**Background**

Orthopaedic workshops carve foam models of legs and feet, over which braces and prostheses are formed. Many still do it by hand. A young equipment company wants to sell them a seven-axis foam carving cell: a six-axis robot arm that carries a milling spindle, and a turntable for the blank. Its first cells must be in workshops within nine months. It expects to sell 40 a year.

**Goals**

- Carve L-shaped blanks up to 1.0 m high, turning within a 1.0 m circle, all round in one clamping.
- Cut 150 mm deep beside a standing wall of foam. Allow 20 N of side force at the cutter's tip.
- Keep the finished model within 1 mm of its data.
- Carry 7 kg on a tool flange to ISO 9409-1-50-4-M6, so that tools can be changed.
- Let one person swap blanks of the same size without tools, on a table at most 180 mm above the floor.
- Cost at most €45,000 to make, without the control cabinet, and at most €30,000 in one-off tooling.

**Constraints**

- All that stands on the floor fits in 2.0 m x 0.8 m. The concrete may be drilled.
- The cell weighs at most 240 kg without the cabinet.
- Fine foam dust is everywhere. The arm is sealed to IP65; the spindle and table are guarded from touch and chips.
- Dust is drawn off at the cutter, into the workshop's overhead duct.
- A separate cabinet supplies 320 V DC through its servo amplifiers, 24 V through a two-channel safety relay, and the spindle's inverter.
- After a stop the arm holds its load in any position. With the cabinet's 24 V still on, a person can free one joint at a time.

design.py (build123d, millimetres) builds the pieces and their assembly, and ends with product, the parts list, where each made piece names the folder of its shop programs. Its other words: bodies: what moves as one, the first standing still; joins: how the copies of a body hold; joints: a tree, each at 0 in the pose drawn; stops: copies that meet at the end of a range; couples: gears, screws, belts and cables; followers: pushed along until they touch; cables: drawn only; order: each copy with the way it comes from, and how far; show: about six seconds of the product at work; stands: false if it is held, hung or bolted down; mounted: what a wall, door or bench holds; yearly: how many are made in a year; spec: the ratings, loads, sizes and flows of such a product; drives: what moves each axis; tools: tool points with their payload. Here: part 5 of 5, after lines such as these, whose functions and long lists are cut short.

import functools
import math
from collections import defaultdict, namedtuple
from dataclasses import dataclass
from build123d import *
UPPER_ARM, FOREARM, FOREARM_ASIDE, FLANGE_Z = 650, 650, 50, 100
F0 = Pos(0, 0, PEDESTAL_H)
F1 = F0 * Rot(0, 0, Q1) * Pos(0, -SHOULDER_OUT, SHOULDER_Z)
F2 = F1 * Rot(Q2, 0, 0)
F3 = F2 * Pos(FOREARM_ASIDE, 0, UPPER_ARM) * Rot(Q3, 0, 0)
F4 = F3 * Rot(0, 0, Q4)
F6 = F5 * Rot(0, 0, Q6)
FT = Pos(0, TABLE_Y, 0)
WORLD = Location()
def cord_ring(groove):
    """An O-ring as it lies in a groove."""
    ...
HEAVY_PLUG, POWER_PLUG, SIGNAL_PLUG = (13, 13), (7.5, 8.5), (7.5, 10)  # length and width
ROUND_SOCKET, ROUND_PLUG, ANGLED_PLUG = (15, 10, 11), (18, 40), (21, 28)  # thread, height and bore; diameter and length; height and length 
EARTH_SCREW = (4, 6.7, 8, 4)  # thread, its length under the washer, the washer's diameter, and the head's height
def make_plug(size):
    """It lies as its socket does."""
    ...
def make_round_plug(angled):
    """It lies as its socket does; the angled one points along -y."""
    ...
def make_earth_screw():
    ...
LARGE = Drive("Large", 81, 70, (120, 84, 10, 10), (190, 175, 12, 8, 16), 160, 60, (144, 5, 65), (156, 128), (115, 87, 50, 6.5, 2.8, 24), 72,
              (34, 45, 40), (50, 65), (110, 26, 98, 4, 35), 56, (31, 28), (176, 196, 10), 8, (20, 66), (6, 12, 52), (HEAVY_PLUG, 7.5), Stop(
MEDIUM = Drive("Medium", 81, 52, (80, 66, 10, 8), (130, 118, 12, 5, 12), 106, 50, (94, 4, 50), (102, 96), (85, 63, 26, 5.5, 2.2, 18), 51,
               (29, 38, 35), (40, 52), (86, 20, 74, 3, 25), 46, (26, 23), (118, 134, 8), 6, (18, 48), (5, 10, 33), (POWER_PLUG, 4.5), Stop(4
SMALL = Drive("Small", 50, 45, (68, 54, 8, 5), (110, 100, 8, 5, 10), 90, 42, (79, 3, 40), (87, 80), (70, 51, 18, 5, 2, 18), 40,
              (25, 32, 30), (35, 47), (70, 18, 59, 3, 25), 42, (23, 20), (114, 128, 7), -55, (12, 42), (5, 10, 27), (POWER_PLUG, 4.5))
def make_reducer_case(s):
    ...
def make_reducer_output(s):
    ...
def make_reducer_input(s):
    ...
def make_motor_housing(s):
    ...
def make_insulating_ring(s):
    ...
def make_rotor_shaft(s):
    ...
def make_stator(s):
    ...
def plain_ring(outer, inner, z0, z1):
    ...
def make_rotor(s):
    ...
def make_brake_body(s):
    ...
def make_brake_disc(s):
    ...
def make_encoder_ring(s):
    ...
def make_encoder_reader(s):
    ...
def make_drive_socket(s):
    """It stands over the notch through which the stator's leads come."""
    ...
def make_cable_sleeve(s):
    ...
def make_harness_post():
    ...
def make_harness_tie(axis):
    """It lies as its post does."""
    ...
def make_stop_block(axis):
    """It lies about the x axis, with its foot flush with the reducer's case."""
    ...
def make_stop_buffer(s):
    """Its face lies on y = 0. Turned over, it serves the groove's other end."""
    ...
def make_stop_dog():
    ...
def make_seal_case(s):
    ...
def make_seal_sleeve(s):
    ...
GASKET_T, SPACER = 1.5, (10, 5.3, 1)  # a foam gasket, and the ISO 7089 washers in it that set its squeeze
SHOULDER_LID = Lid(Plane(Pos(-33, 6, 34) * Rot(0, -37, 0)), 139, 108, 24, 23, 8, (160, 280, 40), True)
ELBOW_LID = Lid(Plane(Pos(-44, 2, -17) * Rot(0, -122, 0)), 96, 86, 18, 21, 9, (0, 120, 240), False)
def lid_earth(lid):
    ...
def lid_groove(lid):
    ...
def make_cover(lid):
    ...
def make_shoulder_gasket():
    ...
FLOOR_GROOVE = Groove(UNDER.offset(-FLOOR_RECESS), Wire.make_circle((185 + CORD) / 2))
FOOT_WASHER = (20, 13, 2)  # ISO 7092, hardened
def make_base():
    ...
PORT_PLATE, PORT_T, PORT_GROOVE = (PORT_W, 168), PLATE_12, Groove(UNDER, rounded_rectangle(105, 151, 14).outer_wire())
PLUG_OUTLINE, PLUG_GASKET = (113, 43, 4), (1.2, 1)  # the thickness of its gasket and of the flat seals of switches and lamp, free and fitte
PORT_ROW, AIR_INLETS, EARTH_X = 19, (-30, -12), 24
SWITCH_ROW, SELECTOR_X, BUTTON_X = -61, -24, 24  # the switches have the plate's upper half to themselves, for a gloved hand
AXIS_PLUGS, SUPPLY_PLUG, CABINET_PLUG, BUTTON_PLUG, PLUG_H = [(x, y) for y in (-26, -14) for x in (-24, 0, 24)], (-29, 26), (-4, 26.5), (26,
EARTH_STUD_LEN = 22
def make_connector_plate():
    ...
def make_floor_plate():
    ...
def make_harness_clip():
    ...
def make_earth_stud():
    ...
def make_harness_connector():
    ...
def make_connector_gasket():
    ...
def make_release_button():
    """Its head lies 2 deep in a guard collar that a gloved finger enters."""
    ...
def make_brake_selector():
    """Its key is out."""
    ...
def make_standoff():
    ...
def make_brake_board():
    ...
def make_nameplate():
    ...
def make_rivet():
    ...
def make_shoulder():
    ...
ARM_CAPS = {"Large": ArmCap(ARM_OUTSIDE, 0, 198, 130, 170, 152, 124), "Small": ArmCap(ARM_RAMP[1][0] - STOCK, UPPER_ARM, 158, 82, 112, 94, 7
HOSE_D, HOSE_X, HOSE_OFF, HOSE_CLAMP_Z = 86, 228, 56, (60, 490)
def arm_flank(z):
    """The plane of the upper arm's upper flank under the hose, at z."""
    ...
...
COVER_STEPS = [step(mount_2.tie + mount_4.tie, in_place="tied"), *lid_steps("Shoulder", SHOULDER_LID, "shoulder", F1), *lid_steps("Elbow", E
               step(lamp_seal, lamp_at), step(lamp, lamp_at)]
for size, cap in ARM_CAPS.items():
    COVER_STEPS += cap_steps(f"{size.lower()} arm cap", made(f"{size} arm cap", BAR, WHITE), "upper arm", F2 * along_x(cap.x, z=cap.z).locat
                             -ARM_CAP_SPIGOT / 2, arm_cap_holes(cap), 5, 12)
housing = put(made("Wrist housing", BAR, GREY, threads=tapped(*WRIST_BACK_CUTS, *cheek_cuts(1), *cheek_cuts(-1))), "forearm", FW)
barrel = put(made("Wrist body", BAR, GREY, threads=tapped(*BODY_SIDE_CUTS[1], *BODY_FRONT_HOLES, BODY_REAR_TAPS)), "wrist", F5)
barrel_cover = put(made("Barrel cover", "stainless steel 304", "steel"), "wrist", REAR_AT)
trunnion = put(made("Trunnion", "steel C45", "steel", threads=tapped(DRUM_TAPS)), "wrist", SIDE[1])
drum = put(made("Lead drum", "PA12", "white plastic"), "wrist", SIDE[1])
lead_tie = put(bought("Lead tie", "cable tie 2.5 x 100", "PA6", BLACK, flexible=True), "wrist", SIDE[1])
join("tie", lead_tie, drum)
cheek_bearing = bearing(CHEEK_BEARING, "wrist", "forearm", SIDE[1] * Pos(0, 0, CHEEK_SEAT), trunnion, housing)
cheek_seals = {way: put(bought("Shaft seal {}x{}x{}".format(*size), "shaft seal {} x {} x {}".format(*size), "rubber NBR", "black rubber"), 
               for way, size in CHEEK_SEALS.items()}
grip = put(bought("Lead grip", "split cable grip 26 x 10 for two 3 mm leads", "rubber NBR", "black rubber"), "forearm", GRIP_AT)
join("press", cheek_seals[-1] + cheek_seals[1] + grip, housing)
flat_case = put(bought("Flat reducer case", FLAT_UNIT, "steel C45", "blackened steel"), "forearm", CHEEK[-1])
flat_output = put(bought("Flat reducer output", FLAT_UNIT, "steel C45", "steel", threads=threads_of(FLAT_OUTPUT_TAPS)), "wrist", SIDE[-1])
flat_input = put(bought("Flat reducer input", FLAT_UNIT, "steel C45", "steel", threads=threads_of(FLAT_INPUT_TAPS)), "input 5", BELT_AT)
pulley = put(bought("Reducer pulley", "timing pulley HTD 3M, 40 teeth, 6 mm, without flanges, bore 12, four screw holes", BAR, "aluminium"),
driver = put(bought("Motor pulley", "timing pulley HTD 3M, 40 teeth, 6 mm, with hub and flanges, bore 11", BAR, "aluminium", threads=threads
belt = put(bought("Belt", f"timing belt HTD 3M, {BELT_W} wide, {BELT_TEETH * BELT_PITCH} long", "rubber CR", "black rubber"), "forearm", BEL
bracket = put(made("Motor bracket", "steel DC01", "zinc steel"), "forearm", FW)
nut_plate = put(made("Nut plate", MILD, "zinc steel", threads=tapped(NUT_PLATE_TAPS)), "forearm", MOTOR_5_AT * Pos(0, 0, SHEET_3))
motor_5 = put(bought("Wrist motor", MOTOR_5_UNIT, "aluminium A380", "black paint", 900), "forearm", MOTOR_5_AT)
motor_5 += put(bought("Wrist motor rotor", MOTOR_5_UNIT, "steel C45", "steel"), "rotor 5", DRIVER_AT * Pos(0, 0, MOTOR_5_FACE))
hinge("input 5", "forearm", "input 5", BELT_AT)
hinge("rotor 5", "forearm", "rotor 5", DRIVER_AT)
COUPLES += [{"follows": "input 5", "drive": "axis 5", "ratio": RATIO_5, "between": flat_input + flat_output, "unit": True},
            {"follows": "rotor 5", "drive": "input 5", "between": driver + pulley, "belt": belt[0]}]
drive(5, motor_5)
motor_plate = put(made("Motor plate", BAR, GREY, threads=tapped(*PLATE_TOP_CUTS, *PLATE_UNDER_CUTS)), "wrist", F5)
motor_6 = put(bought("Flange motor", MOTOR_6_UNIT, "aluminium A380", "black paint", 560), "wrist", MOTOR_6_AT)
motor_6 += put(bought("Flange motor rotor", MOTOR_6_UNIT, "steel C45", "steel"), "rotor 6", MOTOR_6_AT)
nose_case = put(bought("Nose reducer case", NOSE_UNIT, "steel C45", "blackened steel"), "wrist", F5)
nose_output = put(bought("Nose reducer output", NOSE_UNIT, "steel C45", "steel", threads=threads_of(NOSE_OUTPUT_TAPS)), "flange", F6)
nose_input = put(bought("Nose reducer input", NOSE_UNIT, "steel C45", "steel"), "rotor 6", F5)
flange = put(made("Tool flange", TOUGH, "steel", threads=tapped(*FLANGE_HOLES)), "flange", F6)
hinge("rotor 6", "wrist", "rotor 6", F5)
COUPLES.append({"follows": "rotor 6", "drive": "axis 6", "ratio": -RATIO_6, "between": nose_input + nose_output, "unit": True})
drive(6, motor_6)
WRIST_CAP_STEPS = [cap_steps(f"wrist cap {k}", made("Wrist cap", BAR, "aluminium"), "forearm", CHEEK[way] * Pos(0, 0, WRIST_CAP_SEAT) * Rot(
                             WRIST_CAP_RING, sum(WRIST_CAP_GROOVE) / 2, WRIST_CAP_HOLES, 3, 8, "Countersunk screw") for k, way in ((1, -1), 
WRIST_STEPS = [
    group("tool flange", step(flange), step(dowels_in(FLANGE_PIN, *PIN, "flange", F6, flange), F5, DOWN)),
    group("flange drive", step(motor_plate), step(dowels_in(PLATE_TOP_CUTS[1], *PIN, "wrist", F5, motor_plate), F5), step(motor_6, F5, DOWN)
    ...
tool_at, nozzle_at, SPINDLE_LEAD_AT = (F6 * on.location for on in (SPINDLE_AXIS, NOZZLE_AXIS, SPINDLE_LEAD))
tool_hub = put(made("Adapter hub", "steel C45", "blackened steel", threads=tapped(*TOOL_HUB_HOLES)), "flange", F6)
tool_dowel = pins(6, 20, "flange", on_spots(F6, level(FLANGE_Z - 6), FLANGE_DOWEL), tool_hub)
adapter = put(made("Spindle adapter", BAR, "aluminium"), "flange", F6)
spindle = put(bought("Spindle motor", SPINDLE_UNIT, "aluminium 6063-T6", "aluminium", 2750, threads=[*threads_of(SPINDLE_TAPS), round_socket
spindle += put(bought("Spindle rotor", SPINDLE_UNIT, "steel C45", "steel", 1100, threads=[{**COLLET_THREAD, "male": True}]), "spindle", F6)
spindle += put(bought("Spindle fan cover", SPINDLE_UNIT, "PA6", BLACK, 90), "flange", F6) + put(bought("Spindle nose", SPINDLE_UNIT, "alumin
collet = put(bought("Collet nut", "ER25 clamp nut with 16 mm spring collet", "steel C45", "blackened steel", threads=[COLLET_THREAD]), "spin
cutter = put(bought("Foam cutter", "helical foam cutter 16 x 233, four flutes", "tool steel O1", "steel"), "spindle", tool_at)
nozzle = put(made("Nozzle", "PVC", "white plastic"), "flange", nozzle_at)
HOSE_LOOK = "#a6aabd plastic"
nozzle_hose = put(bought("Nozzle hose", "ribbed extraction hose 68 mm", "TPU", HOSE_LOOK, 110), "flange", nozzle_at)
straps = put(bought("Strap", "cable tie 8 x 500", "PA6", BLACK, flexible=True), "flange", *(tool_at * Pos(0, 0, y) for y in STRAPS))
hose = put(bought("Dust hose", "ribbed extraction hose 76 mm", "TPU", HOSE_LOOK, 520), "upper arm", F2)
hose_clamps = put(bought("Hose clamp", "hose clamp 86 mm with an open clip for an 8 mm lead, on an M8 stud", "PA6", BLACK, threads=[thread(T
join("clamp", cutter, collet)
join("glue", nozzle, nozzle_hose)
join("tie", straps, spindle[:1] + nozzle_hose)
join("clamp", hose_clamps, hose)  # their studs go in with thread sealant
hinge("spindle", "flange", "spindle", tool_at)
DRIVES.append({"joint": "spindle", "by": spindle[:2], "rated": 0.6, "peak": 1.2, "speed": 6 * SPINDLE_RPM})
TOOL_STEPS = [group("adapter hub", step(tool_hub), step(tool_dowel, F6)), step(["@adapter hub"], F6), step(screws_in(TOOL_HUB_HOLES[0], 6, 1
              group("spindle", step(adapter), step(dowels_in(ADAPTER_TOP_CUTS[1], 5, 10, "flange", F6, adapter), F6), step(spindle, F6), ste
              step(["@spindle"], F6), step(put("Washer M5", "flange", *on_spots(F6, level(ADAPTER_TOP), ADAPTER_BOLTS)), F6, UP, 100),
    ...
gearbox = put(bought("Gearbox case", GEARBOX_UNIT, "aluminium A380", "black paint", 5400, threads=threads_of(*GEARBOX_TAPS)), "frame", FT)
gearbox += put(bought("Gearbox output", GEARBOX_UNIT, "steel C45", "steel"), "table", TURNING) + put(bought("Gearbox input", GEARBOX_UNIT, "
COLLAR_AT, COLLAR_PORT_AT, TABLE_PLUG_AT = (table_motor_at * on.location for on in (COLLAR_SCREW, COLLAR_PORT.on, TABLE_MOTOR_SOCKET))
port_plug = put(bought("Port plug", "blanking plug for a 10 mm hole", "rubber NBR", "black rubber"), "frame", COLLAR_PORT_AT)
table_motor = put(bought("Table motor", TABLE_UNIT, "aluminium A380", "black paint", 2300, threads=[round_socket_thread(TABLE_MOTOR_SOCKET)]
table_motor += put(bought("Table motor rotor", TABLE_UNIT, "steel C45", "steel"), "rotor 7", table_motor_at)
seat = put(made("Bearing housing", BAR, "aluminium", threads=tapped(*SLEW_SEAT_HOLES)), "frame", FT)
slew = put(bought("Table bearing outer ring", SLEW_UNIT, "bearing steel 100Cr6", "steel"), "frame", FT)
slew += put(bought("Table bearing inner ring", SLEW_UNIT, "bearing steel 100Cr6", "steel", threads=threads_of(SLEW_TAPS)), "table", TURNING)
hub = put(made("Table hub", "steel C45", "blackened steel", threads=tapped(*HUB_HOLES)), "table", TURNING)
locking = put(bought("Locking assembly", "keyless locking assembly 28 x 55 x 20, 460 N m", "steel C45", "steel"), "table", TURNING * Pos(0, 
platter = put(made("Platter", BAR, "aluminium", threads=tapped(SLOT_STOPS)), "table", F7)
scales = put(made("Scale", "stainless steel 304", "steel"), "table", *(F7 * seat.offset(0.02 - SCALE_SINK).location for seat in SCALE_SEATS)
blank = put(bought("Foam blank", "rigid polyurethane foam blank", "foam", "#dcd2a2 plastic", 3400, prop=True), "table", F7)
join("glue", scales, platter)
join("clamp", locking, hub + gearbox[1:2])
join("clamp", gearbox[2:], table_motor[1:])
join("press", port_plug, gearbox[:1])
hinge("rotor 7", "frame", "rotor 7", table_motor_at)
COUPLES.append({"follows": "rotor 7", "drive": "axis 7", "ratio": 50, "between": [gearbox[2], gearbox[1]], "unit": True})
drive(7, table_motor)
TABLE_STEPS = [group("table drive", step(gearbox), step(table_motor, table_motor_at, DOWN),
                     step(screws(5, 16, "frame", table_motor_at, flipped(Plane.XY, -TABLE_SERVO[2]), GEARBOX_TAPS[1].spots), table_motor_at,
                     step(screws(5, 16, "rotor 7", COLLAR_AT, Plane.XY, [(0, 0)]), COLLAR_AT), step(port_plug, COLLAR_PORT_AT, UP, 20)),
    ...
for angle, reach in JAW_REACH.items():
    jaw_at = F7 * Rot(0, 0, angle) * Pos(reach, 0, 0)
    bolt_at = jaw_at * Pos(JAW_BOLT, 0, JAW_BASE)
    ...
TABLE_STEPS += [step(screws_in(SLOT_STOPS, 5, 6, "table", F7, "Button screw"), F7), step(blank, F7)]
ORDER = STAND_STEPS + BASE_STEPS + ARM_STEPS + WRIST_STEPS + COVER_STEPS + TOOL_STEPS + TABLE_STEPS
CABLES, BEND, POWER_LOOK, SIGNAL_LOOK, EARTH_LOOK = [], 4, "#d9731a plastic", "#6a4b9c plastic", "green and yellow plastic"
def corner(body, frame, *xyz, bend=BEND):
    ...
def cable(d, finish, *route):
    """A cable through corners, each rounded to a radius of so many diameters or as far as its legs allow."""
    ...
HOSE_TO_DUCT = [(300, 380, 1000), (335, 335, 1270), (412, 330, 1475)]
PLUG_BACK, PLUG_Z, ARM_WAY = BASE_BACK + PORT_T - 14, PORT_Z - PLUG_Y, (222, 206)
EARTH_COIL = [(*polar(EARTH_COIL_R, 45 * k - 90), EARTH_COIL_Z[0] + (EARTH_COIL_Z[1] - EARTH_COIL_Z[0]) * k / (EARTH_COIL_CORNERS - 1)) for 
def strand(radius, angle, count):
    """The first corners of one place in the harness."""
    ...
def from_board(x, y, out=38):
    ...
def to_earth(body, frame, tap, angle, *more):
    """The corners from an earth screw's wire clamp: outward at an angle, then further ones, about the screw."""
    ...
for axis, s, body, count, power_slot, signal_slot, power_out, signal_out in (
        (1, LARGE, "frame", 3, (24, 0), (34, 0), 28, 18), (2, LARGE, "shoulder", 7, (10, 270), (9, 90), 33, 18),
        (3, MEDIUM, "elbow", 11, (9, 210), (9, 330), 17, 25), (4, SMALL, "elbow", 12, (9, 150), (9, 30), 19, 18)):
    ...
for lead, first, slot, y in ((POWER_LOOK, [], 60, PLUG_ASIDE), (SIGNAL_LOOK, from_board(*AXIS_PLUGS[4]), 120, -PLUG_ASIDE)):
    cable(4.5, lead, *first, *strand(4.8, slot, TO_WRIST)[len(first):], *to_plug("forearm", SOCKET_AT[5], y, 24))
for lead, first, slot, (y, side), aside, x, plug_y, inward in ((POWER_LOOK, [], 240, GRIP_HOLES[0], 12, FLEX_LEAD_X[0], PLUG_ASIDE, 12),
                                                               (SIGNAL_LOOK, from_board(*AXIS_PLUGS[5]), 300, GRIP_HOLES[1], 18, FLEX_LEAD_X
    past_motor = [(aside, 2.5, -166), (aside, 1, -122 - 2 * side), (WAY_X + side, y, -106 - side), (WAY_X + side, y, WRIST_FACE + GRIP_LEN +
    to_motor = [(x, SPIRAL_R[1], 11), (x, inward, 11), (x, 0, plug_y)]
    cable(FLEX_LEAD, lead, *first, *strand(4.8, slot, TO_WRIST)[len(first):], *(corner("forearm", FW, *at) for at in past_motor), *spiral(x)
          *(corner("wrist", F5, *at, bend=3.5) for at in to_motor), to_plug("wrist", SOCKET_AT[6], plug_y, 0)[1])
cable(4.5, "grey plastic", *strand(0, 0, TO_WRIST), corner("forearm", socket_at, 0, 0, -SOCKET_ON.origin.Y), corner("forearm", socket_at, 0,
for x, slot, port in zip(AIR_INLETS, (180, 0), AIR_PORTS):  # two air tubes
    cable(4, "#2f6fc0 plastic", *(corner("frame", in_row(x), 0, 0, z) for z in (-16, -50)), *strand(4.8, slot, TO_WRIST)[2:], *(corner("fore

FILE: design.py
cable(3, BLACK, *strand(9.5, 0, 9), corner("upper arm", F2, ARM_WAY[1], -24, UPPER_ARM - 60), corner("upper arm", lamp_at, 4, 12, -42), corner("upper arm", lamp_at, 0, 0, -26), corner("upper arm", lamp_at, 0, 0, -12))
for d, x, socket in ((5, -38, SUPPLY_PLUG), (5, -18, CABINET_PLUG)):
    cable(d, BLACK, *(corner("frame", F0, x, y, PLUG_Z + 12) for y in (PLUG_BACK, 106)), *from_board(*socket, 29)[::-1])
for d, x, along, out in ((3, BUTTON_X, 5, 22), (4, SELECTOR_X, -2, 36)):
    cable(d, BLACK, *(corner("frame", SWITCH_AT[x], -3, -3, z) for z in (-22, -23 - out)), *from_board(BUTTON_PLUG[0] + along, BUTTON_PLUG[1], out)[::-1])
cable(2, BLACK, *(corner("frame", SWITCH_AT[x], 2, 3, z) for x, z in ((BUTTON_X, -22), (BUTTON_X, -32), (SELECTOR_X, -32), (SELECTOR_X, -22))))
cable(10, "grey plastic", *(corner("frame", TABLE_PLUG_AT, 0, 0, ROUND_PLUG[1] + z) for z in (0, 12)), corner("frame", FT, 0, 345, 19), corner("frame", WORLD, 0, 40, 19),
      *(corner("frame", BOX_PORT_AT["table"], 0, 0, z) for z in (-175, -12)))
# Earth: from the base's connector to its plate, and on through the harness to a screw in each link; from both sockets to the box, and on to the pedestal.
# Each motor cable has an earth core, which ends on its motor's housing.
cable(3, EARTH_LOOK, *(corner("frame", F0, EARTH_X + 14, y, PLUG_Z + 8) for y in (PLUG_BACK, 118)), *(corner("frame", in_row(EARTH_X), 0, 0, z) for z in (-EARTH_STUD_LEN - 18, -EARTH_STUD_LEN)))
EARTH_WAY, EARTH_WAY_4 = strand(9.5, 180, 13), strand(7, 270, 14)
SHOULDER_EARTH, ELBOW_EARTH = ([to_earth(body, frame, lid_earth(lid), angle, *more) for angle in (-25, 25)]
                               for body, frame, lid, more in (("shoulder", F1, SHOULDER_LID, ((26, 0, 3), (36, 0, -30))), ("elbow", F3, ELBOW_LID, ((26, 0, 4),))))
UPPER_ARM_EARTH = [to_earth("upper arm", F2, ARM_EARTH, angle, (20, 0, 9)) for angle in (80, 100)]
cable(3, EARTH_LOOK, *(corner("frame", in_row(EARTH_X), 0, 0, z) for z in (-EARTH_STUD_LEN, -54)), *EARTH_WAY[2:5], *SHOULDER_EARTH[1][::-1])
cable(3, EARTH_LOOK, *SHOULDER_EARTH[0], *EARTH_WAY[7:9], corner("upper arm", F2, ARM_WAY[0] + 8, 40, -10), *UPPER_ARM_EARTH[0][::-1])
cable(3, EARTH_LOOK, *UPPER_ARM_EARTH[1], corner("upper arm", F2, ARM_WAY[0], 18, 40), *EARTH_WAY[9:11], *ELBOW_EARTH[0][::-1])
cable(3, EARTH_LOOK, *ELBOW_EARTH[1], *EARTH_WAY_4[10:], *(corner("forearm", F4, *at, bend=10) for at in EARTH_COIL),
      *(corner("forearm", F4 * FOREARM_EARTH.on.location, 0, FOREARM_EARTH.spots[0][1] - 3, z) for z in (20, EARTH_SCREW[3])))
for name, out in (("table", -44), ("spindle", -38)):
    cable(3, EARTH_LOOK, *(corner("frame", BOX_PORT_AT[name], -7, 0, z) for z in (-12, out)), *(corner("frame", BOX_PORT_AT["earth"], 0, 0, z) for z in (out, -EARTH_STUD_LEN)))
cable(3, EARTH_LOOK, *(corner("frame", BOX_PORT_AT["earth"], 0, 0, z) for z in (-EARTH_STUD_LEN, -50)), *(corner("frame", PEDESTAL_EARTH_AT, 0, 0, z) for z in (32, 14)))
# With them fitted, the controller keeps axis 1 within 90 degrees of the table, and axes 4 and 6 within 60 degrees of where they stand.
HOSE_END, HOSE_START = Vector(HOSE_OVER_ELBOW[-1]), Vector(HOSE_TAIL[0])
cable(NOZZLE_D, HOSE_LOOK, corner("upper arm", F2, *HOSE_END), corner("upper arm", F2, *(HOSE_END + Vector(HOSE_ENDS[1]) * 70)), corner("elbow", F3, 265, -162, 225),
      corner("elbow", F3, 225, -116, 660), corner("flange", nozzle_at, 0, 0, NOZZLE_HOSE[0] - 80), corner("flange", nozzle_at, 0, 0, NOZZLE_HOSE[0]))
cable(NOZZLE_D, HOSE_LOOK, corner("upper arm", F2, *HOSE_START), corner("upper arm", F2, *(HOSE_START - Vector(HOSE_ENDS[0]) * 120)), *(corner("frame", WORLD, *at) for at in HOSE_TO_DUCT))
EYES = [corner("upper arm", F2 * arm_flank(z).location * LEAD_EYE.location, 0, 0, way * 40) for z, way in zip(HOSE_CLAMP_Z, (-1, 1))]
cable(LEAD_D, BLACK, *(corner("frame", BOX_PORT_AT["spindle"], 0, 0, z) for z in (-12, -44)), *(corner("frame", BOX_PORT_AT["gland"], 0, 0, z) for z in (-44, 110)),
      corner("shoulder", F1, 300, 260, -300), *EYES, *(corner("upper arm", F2, *at) for at in ((335, 70, 518), (280, -110, 480))), *(corner("elbow", F3, *at) for at in ((160, -100, 320), (135, -80, 660))),
      *(corner("flange", tool_at, *at) for at in ((25, 55, -130), (20, -10, -165))), *(corner("flange", SPINDLE_LEAD_AT, 0, -ANGLED_PLUG[1] - y, ANGLED_PLUG[0]) for y in (62, 0)))


def copies(piece, shape):
    return [place * shape for place in PLACES[piece]]


if __name__ == "__main__":
    assembly = Compound(children=[
        *copies("Foot plate", make_foot_plate()),  # Foot plate
        *copies("Pedestal front", make_pedestal_front()),  # Pedestal front
        *copies("Pedestal rear", make_pedestal_rear()),  # Pedestal rear
        *copies("Top plate", make_top_plate()),  # Top plate
        *copies("Junction box", make_junction_box()),  # Junction box
        *copies("Floor beam", make_floor_beam()),  # Floor beam
        *copies("Blanking grommet", make_blanking_grommet()),  # Blanking grommet
        *copies("Table plate", make_table_plate()),  # Table plate
        *copies("Washer M12", plain_ring(24, 13, 0, 2.5)),  # Washer M12
        *copies("Floor bolt", make_floor_bolt()),  # Floor bolt
        *copies("Dowel 8x20", dowel(8, 20)),  # Dowel 8x20

        *copies("Earth stud", make_earth_stud()),  # Earth stud
        *copies("User socket", make_round_socket()),  # User socket
        *copies("Table socket", make_round_socket()),  # Table socket
        *copies("Spindle socket", make_round_socket()),  # Spindle socket
        *copies("Cable gland", make_cable_gland()),  # Cable gland
        *copies("Nut M6", hexagon_part(6, 10, 5.2)),  # Nut M6
        *copies("Panel nut M16", hexagon_part(16, 19, 3)),  # Panel nut M16
        *copies("Panel nut M20", hexagon_part(20, 24, 3)),  # Panel nut M20
        *copies("Button screw M4x10 with thread lock", button_screw(4, 10)),  # Button screw M4x10 with thread lock
        *copies("Button screw M4x6 with thread lock", button_screw(4, 6)),  # Button screw M4x6 with thread lock
        *copies("Base", make_base()),  # Base
        *copies("Shoulder", make_shoulder()),  # Shoulder
        *copies("Upper arm", make_upper_arm()),  # Upper arm
        *copies("Elbow", make_elbow()),  # Elbow
        *copies("Forearm", make_forearm()),  # Forearm
        *copies("Large reducer case", make_reducer_case(LARGE)),  # Large reducer case
        *copies("Large reducer output", make_reducer_output(LARGE)),  # Large reducer output
        *copies("Large reducer input", make_reducer_input(LARGE)),  # Large reducer input
        *copies("Large motor housing", make_motor_housing(LARGE)),  # Large motor housing
        *copies("Large rotor shaft", make_rotor_shaft(LARGE)),  # Large rotor shaft
        *copies("Large stator", make_stator(LARGE)),  # Large stator
        *copies("Large insulating ring", make_insulating_ring(LARGE)),  # Large insulating ring
        *copies("Large rotor", make_rotor(LARGE)),  # Large rotor
        *copies("Key 5x3x14", parallel_key(14, 5, 3)),  # Key 5x3x14
        *copies("Bearing 50x65x7 inner ring", bearing_ring(50, 65, 7, inner=True)),  # Bearing 50x65x7 inner ring
        *copies("Bearing 50x65x7 outer ring", bearing_ring(50, 65, 7, inner=False)),  # Bearing 50x65x7 outer ring
        *copies("Large brake body", make_brake_body(LARGE)),  # Large brake body
        *copies("Large brake disc", make_brake_disc(LARGE)),  # Large brake disc
        *copies("Large encoder ring", make_encoder_ring(LARGE)),  # Large encoder ring
        *copies("Large encoder reader", make_encoder_reader(LARGE)),  # Large encoder reader
        *copies("Large cable sleeve", make_cable_sleeve(LARGE)),  # Large cable sleeve
        *copies("Heavy drive socket", make_drive_socket(LARGE)),  # Heavy drive socket
        *copies("Drive socket", make_drive_socket(MEDIUM)),  # Drive socket
        *copies("Earth screw", make_earth_screw()),  # Earth screw
        *copies("Dowel 6x12", dowel(6, 12)),  # Dowel 6x12
        *copies("Base stop block", make_stop_block(1)),  # Base stop block
        *copies("Shoulder stop block", make_stop_block(2)),  # Shoulder stop block
        *copies("Large stop buffer", make_stop_buffer(LARGE)),  # Large stop buffer
        *copies("Large seal case", make_seal_case(LARGE)),  # Large seal case
        *copies("Large seal sleeve", make_seal_sleeve(LARGE)),  # Large seal sleeve
        *copies("Cap screw M5x65 with thread lock", cap_screw(5, 65)),  # Cap screw M5x65 with thread lock
        *copies("Cap screw M4x35 with thread lock", cap_screw(4, 35)),  # Cap screw M4x35 with thread lock
        *copies("Button screw M3x8 with thread lock", button_screw(3, 8)),  # Button screw M3x8 with thread lock
        *copies("Cap screw M3x8 with thread lock", cap_screw(3, 8)),  # Cap screw M3x8 with thread lock
        *copies("Cap screw M8x30 with thread lock", cap_screw(8, 30)),  # Cap screw M8x30 with thread lock
        *copies("Cap screw M10x35 with thread lock", cap_screw(10, 35)),  # Cap screw M10x35 with thread lock
        *copies("Heavy plug", make_plug(HEAVY_PLUG)),  # Heavy plug
        *copies("Power plug", make_plug(POWER_PLUG)),  # Power plug
        *copies("Signal plug", make_plug(SIGNAL_PLUG)),  # Signal plug
        *copies("Harness post", make_harness_post()),  # Harness post
        *copies("Large harness tie", make_harness_tie(2)),  # Large harness tie
        *copies("Medium reducer case", make_reducer_case(MEDIUM)),  # Medium reducer case
        *copies("Medium reducer output", make_reducer_output(MEDIUM)),  # Medium reducer output
        *copies("Medium reducer input", make_reducer_input(MEDIUM)),  # Medium reducer input
        *copies("Medium motor housing", make_motor_housing(MEDIUM)),  # Medium motor housing
        *copies("Medium rotor shaft", make_rotor_shaft(MEDIUM)),  # Medium rotor shaft
        *copies("Medium stator", make_stator(MEDIUM)),  # Medium stator
        *copies("Medium insulating ring", make_insulating_ring(MEDIUM)),  # Medium insulating ring
        *copies("Medium rotor", make_rotor(MEDIUM)),  # Medium rotor
        *copies("Bearing 40x52x7 inner ring", bearing_ring(40, 52, 7, inner=True)),  # Bearing 40x52x7 inner ring
        *copies("Bearing 40x52x7 outer ring", bearing_ring(40, 52, 7, inner=False)),  # Bearing 40x52x7 outer ring
        *copies("Medium brake body", make_brake_body(MEDIUM)),  # Medium brake body
        *copies("Medium brake disc", make_brake_disc(MEDIUM)),  # Medium brake disc
        *copies("Medium encoder ring", make_encoder_ring(MEDIUM)),  # Medium encoder ring
        *copies("Medium encoder reader", make_encoder_reader(MEDIUM)),  # Medium encoder reader
        *copies("Medium cable sleeve", make_cable_sleeve(MEDIUM)),  # Medium cable sleeve
        *copies("Dowel 5x10", dowel(5, 10)),  # Dowel 5x10
        *copies("Elbow stop block", make_stop_block(3)),  # Elbow stop block
        *copies("Medium stop buffer", make_stop_buffer(MEDIUM)),  # Medium stop buffer
        *copies("Medium seal case", make_seal_case(MEDIUM)),  # Medium seal case
        *copies("Medium seal sleeve", make_seal_sleeve(MEDIUM)),  # Medium seal sleeve
        *copies("Cap screw M4x50 with thread lock", cap_screw(4, 50)),  # Cap screw M4x50 with thread lock
        *copies("Cap screw M3x25 with thread lock", cap_screw(3, 25)),  # Cap screw M3x25 with thread lock
        *copies("Cap screw M5x20 with thread lock", cap_screw(5, 20)),  # Cap screw M5x20 with thread lock
        *copies("Small reducer case", make_reducer_case(SMALL)),  # Small reducer case
        *copies("Small reducer output", make_reducer_output(SMALL)),  # Small reducer output
        *copies("Small reducer input", make_reducer_input(SMALL)),  # Small reducer input
        *copies("Small motor housing", make_motor_housing(SMALL)),  # Small motor housing
        *copies("Small rotor shaft", make_rotor_shaft(SMALL)),  # Small rotor shaft
        *copies("Small stator", make_stator(SMALL)),  # Small stator
        *copies("Small insulating ring", make_insulating_ring(SMALL)),  # Small insulating ring
        *copies("Small rotor", make_rotor(SMALL)),  # Small rotor
        *copies("Bearing 35x47x7 inner ring", bearing_ring(35, 47, 7, inner=True)),  # Bearing 35x47x7 inner ring
        *copies("Bearing 35x47x7 outer ring", bearing_ring(35, 47, 7, inner=False)),  # Bearing 35x47x7 outer ring
        *copies("Small brake body", make_brake_body(SMALL)),  # Small brake body
        *copies("Small brake disc", make_brake_disc(SMALL)),  # Small brake disc
        *copies("Small encoder ring", make_encoder_ring(SMALL)),  # Small encoder ring
        *copies("Small encoder reader", make_encoder_reader(SMALL)),  # Small encoder reader
        *copies("Small cable sleeve", make_cable_sleeve(SMALL)),  # Small cable sleeve
        *copies("Small harness tie", make_harness_tie(4)),  # Small harness tie
        *copies("Small seal case", make_seal_case(SMALL)),  # Small seal case
        *copies("Small seal sleeve", make_seal_sleeve(SMALL)),  # Small seal sleeve
        *copies("Cap screw M3x40 with thread lock", cap_screw(3, 40)),  # Cap screw M3x40 with thread lock
        *copies("Stop dog", make_stop_dog()),  # Stop dog
        *copies("Connector plate", make_connector_plate()),  # Connector plate
        *copies("Air fitting", make_air_fitting()),  # Air fitting
        *copies("Harness connector", make_harness_connector()),  # Harness connector
        *copies("Connector gasket", make_connector_gasket()),  # Connector gasket
        *copies("Switch seal", plain_ring(20, 16, 0, PLUG_GASKET[0])),  # Switch seal
        *copies("Brake release button", make_release_button()),  # Brake release button
        *copies("Brake selector", make_brake_selector()),  # Brake selector
        *copies("Standoff", make_standoff()),  # Standoff
        *copies("Brake board", make_brake_board()),  # Brake board
        *copies("Floor plate", make_floor_plate()),  # Floor plate
        *copies("Harness clip", make_harness_clip()),  # Harness clip
        *copies("Nameplate", make_nameplate()),  # Nameplate
        *copies("Drive rivet", make_rivet()),  # Drive rivet
        *copies("Hardened washer M12", plain_ring(*FOOT_WASHER[:2], 0, FOOT_WASHER[2])),  # Hardened washer M12
        *copies("Cap screw M4x10 with thread lock", cap_screw(4, 10)),  # Cap screw M4x10 with thread lock
        *copies("Cap screw M3x6 with thread lock", cap_screw(3, 6)),  # Cap screw M3x6 with thread lock
        *copies("Cap screw M4x6 with thread lock", cap_screw(4, 6)),  # Cap screw M4x6 with thread lock
        *copies("Connector O ring", cord_ring(PORT_GROOVE)),  # Connector O ring
        *copies("Button screw M5x20 with thread lock", button_screw(5, 20)),  # Button screw M5x20 with thread lock
        *copies("Button screw M5x25 with thread lock", button_screw(5, 25)),  # Button screw M5x25 with thread lock
        *copies("Floor O ring", cord_ring(FLOOR_GROOVE)),  # Floor O ring
        *copies("Button screw M5x12 with thread lock", button_screw(5, 12)),  # Button screw M5x12 with thread lock
        *copies("Cap screw M12x50 with thread lock", cap_screw(12, 50)),  # Cap screw M12x50 with thread lock
        *copies("Lamp socket", make_lamp_socket()),  # Lamp socket
        *copies("Lamp lens", make_lamp_lens()),  # Lamp lens
        *copies("Lamp seal", plain_ring(24, 12, 0, PLUG_GASKET[0])),  # Lamp seal
        *copies("Button screw M5x8 with thread lock", button_screw(5, 8)),  # Button screw M5x8 with thread lock
        *copies("Shoulder gasket", make_shoulder_gasket()),  # Shoulder gasket
        *copies("Washer M5", plain_ring(*SPACER[:2], 0, SPACER[2])),  # Washer M5
        *copies("Shoulder cover", make_cover(SHOULDER_LID)),  # Shoulder cover
        *copies("Cap screw M5x16 with thread lock", cap_screw(5, 16)),  # Cap screw M5x16 with thread lock
        *copies("Elbow O ring", cord_ring(lid_groove(ELBOW_LID))),  # Elbow O ring
        *copies("Elbow cover", make_cover(ELBOW_LID)),  # Elbow cover
        *copies("Large arm cap", make_arm_cap(ARM_CAPS["Large"])),  # Large arm cap
        *copies("O ring 124x3", o_ring(124, 3)),  # O ring 124x3
        *copies("Cap screw M5x12 with thread lock", cap_screw(5, 12)),  # Cap screw M5x12 with thread lock
        *copies("Small arm cap", make_arm_cap(ARM_CAPS["Small"])),  # Small arm cap
        *copies("O ring 76x3", o_ring(76, 3)),  # O ring 76x3
        *copies("Wrist housing", make_wrist_housing()),  # Wrist housing
        *copies("Wrist body", make_wrist_body()),  # Wrist body
        *copies("Barrel cover", make_barrel_cover()),  # Barrel cover
        *copies("Trunnion", make_trunnion()),  # Trunnion
        *copies("Lead drum", make_lead_drum()),  # Lead drum
        *copies("Lead tie", make_lead_tie()),  # Lead tie
        *copies("Bearing 70x90x10 inner ring", bearing_ring(70, 90, 10, inner=True)),  # Bearing 70x90x10 inner ring
        *copies("Bearing 70x90x10 outer ring", bearing_ring(70, 90, 10, inner=False)),  # Bearing 70x90x10 outer ring
        *copies("Shaft seal 60x70x5", make_lip_seal(*CHEEK_SEALS[-1])),  # Shaft seal 60x70x5
        *copies("Shaft seal 70x80x5", make_lip_seal(*CHEEK_SEALS[1])),  # Shaft seal 70x80x5
        *copies("Lead grip", make_lead_grip()),  # Lead grip
        *copies("Flat reducer case", make_flat_reducer_case()),  # Flat reducer case
        *copies("Flat reducer output", make_flat_reducer_output()),  # Flat reducer output
        *copies("Flat reducer input", make_flat_reducer_input()),  # Flat reducer input
        *copies("Reducer pulley", make_pulley(on_motor=False)),  # Reducer pulley
        *copies("Motor pulley", make_pulley(on_motor=True)),  # Motor pulley
        *copies("Belt", make_belt()),  # Belt
        *copies("Motor bracket", make_motor_bracket()),  # Motor bracket
        *copies("Nut plate", make_nut_plate()),  # Nut plate
        *copies("Wrist motor", servo(SERVO_5, SOCKET_5)),  # Wrist motor
        *copies("Wrist motor rotor", servo_shaft(SERVO_5, MOTOR_5_SHAFT, "flat")),  # Wrist motor rotor
        *copies("Motor plate", make_motor_plate()),  # Motor plate
        *copies("Flange motor", servo(SERVO_6, SOCKET_6)),  # Flange motor
        *copies("Flange motor rotor", servo_shaft(SERVO_6, MOTOR_6_SHAFT, "key")),  # Flange motor rotor
        *copies("Nose reducer case", make_nose_reducer_case()),  # Nose reducer case
        *copies("Nose reducer output", make_nose_reducer_output()),  # Nose reducer output
        *copies("Nose reducer input", make_nose_reducer_input()),  # Nose reducer input
        *copies("Tool flange", make_tool_flange()),  # Tool flange
        *copies("Wrist cap", make_wrist_cap()),  # Wrist cap
        *copies("O ring 88x1.5", o_ring(88, 1.5)),  # O ring 88x1.5
        *copies("Countersunk screw M3x8 with thread lock", countersunk_screw(3, 8)),  # Countersunk screw M3x8 with thread lock
        *copies("Dowel 3x8", dowel(3, 8)),  # Dowel 3x8
        *copies("Cap screw M4x12 with thread lock", cap_screw(4, 12)),  # Cap screw M4x12 with thread lock
        *copies("Cap screw M3x35 with thread lock", cap_screw(3, 35)),  # Cap screw M3x35 with thread lock
        *copies("Cap screw M3x12 with thread lock", cap_screw(3, 12)),  # Cap screw M3x12 with thread lock
        *copies("Cap screw M3x10 with thread lock", cap_screw(3, 10)),  # Cap screw M3x10 with thread lock
        *copies("Button screw M4x12 with thread lock", button_screw(4, 12)),  # Button screw M4x12 with thread lock
        *copies("Cap screw M4x20 with thread lock", cap_screw(4, 20)),  # Cap screw M4x20 with thread lock
        *copies("Cap screw M4x16 with thread lock", cap_screw(4, 16)),  # Cap screw M4x16 with thread lock
        *copies("Set screw M4x8 with thread lock", set_screw(4, 8)),  # Set screw M4x8 with thread lock
        *copies("Adapter hub", make_adapter_hub()),  # Adapter hub
        *copies("Dowel 6x20", dowel(6, 20)),  # Dowel 6x20
        *copies("Spindle adapter", make_spindle_adapter()),  # Spindle adapter
        *copies("Spindle plug", make_round_plug(angled=True)),  # Spindle plug
        *copies("Spindle motor", make_spindle_body()),  # Spindle motor
        *copies("Spindle rotor", make_spindle_shaft()),  # Spindle rotor
        *copies("Spindle fan cover", make_spindle_fan_cover()),  # Spindle fan cover
        *copies("Spindle nose", make_spindle_nose()),  # Spindle nose
        *copies("Collet nut", make_collet_nut()),  # Collet nut
        *copies("Foam cutter", make_cutter()),  # Foam cutter
        *copies("Nozzle", make_nozzle()),  # Nozzle
        *copies("Nozzle hose", make_nozzle_hose()),  # Nozzle hose
        *copies("Strap", make_strap()),  # Strap
        *copies("Dust hose", make_dust_hose()),  # Dust hose
        *copies("Hose clamp", make_hose_clamp()),  # Hose clamp
        *copies("Cap screw M6x12 with thread lock", cap_screw(6, 12)),  # Cap screw M6x12 with thread lock
        *copies("Cap screw M6x16 with thread lock", cap_screw(6, 16)),  # Cap screw M6x16 with thread lock
        *copies("Gearbox case", make_gearbox_case()),  # Gearbox case
        *copies("Gearbox output", make_gearbox_output()),  # Gearbox output
        *copies("Gearbox input", make_gearbox_input()),  # Gearbox input
        *copies("Port plug", make_port_plug()),  # Port plug
        *copies("Table plug", make_round_plug(angled=False)),  # Table plug
        *copies("Table motor", make_table_motor()),  # Table motor
        *copies("Table motor rotor", servo_shaft(TABLE_SERVO, 35, "plain")),  # Table motor rotor
        *copies("Bearing housing", make_bearing_housing()),  # Bearing housing
        *copies("Table bearing outer ring", make_slew_outer_ring()),  # Table bearing outer ring
        *copies("Table bearing inner ring", make_slew_inner_ring()),  # Table bearing inner ring
        *copies("Table hub", make_table_hub()),  # Table hub
        *copies("Locking assembly", make_locking_assembly()),  # Locking assembly
        *copies("Cap screw M6x20 with thread lock", cap_screw(6, 20)),  # Cap screw M6x20 with thread lock
        *copies("Platter", make_platter()),  # Platter
        *copies("Scale", make_scale()),  # Scale
        *copies("Foam blank", make_foam_blank()),  # Foam blank
        *copies("Cap screw M8x25 with thread lock", cap_screw(8, 25)),  # Cap screw M8x25 with thread lock
        *copies("Cap screw M8x20 with thread lock", cap_screw(8, 20)),  # Cap screw M8x20 with thread lock
        *copies("Cap screw M5x25 with thread lock", cap_screw(5, 25)),  # Cap screw M5x25 with thread lock
        *copies("Slot nut", make_slot_nut()),  # Slot nut
        *copies("Jaw", make_jaw()),  # Jaw
        *copies("Washer M10", plain_ring(20, 10.5, 0, 2)),  # Washer M10
        *copies("Hexagon bolt M10x25", hexagon_part(10, 16, 6.4, 25)),  # Hexagon bolt M10x25
        *copies("Gripper plate", make_gripper_plate()),  # Gripper plate
        *copies("Lever stud", make_lever_stud()),  # Lever stud
        *copies("Lever handle", make_lever_handle()),  # Lever handle
        *copies("Thrust pad", make_thrust_pad()),  # Thrust pad
        *copies("Button screw M5x6 with thread lock", button_screw(5, 6)),  # Button screw M5x6 with thread lock
    ])

SHOW = [((1.6, -11.5, 3.2, 0, 12.9, 0.6, 0), 0.5), ((3.3, -22.2, 4, 0, 28, 0, 0), 0.5), ((11.1, -19.7, -0.6, 0, 35.9, 6.5, 0), 0.4), ((9.5, -10, -1.1, 0, 20.3, 7.8, 0), 0.5), ((7.9, 0.6, -3.6, 0, 6, 7.6, 0), 0.5),
        ((16, -10, -14, 0, 20, 0, 0), 0.5), ((45, -38, -30, 45, 55, -55, 0), 1), ((45, -38, -30, -40, 55, 55, 360), 1.6), ((12, -10, -14, 0, 20, 0, 360), 1), ((0, 0, 0, 0, 0, 0, 360), 0.6)]

product = {
    "name": "Seven-axis foam carving cell", "yearly": 40, "pieces": PIECES, "bodies": BODIES, "joins": JOINS, "joints": JOINTS, "couples": COUPLES, "drives": DRIVES,
    "stops": STOPS, "followers": FOLLOWERS,
    "tools": [{"on": flange[0], "at": point(F6, 0, 0, FLANGE_Z), "payload_kg": 7}],
    # Supply, all from the cabinet, which has the breakers, amplifiers and inverter and is left out:
    #   320 V DC bus, 25 A peak, through one amplifier each, the base's connector and one motor cable each to axes 1 to 6 (24 A peak on axes 1 and 2, 11 A on axis 3, under 4 A on the others);
    #   24 V, 3.4 A, through both contacts of the cabinet's two-channel safety relay, the base's connector, a 5 A fuse on the brake board and one switch each to the brakes of axes 1 to 6;
    #   24 V, 1.1 A, always on, through a 2 A fuse to the release button and to the board's regulator;
    #   5 V, 0.8 A, from that regulator to the encoders of axes 1 to 6, each on a data pair of its own, in the same signal cable as its brake;
    #   24 V for the lamp, the user line and two air tubes, straight from the connector plate;
    #   motor, brake and encoder of axis 7, through the table socket of the junction box and one hybrid cable, which is plugged in at the motor;
    #   220 V three-phase, 6 A, from the inverter through the spindle socket and the gland of the junction box to the spindle's plug.
    # The stop button is on the cabinet. The amplifiers brake the arm, the safety relay takes the 24 V off all brakes, whatever the board's switches do, and bus and inverter are cut last.
    # A sense line lets the cabinet find a failed switch before each start. After a stop, key selector and button free one brake of the arm at a time.
    # Once the amplifiers are off, the cabinet shorts the motor windings of axes 2 and 3, so that a freed arm sinks slowly.
    "cables": CABLES, "order": ORDER,
    "show": [{"move": {**{f"axis {k}": angle for k, angle in enumerate(angles, 1)}, "spindle": 720 * n}, "seconds": seconds} for n, (angles, seconds) in enumerate(SHOW, 1)],
    "stands": False, "mounted": foot + table_plate + anchors,
    # The mass is an estimate: 117 kg of arm, and 94 kg of pedestal, table and spindle.
    # IP65 is meant for the arm alone, and is still to be tested. On junction box, spindle and table drive only live parts are guarded; the turning cutter and table have no guard, so the cell needs a fence
    "spec": {"grams": 211000, "ip": 65, "mates": [[flange[0], "PCD 50"]]},
}
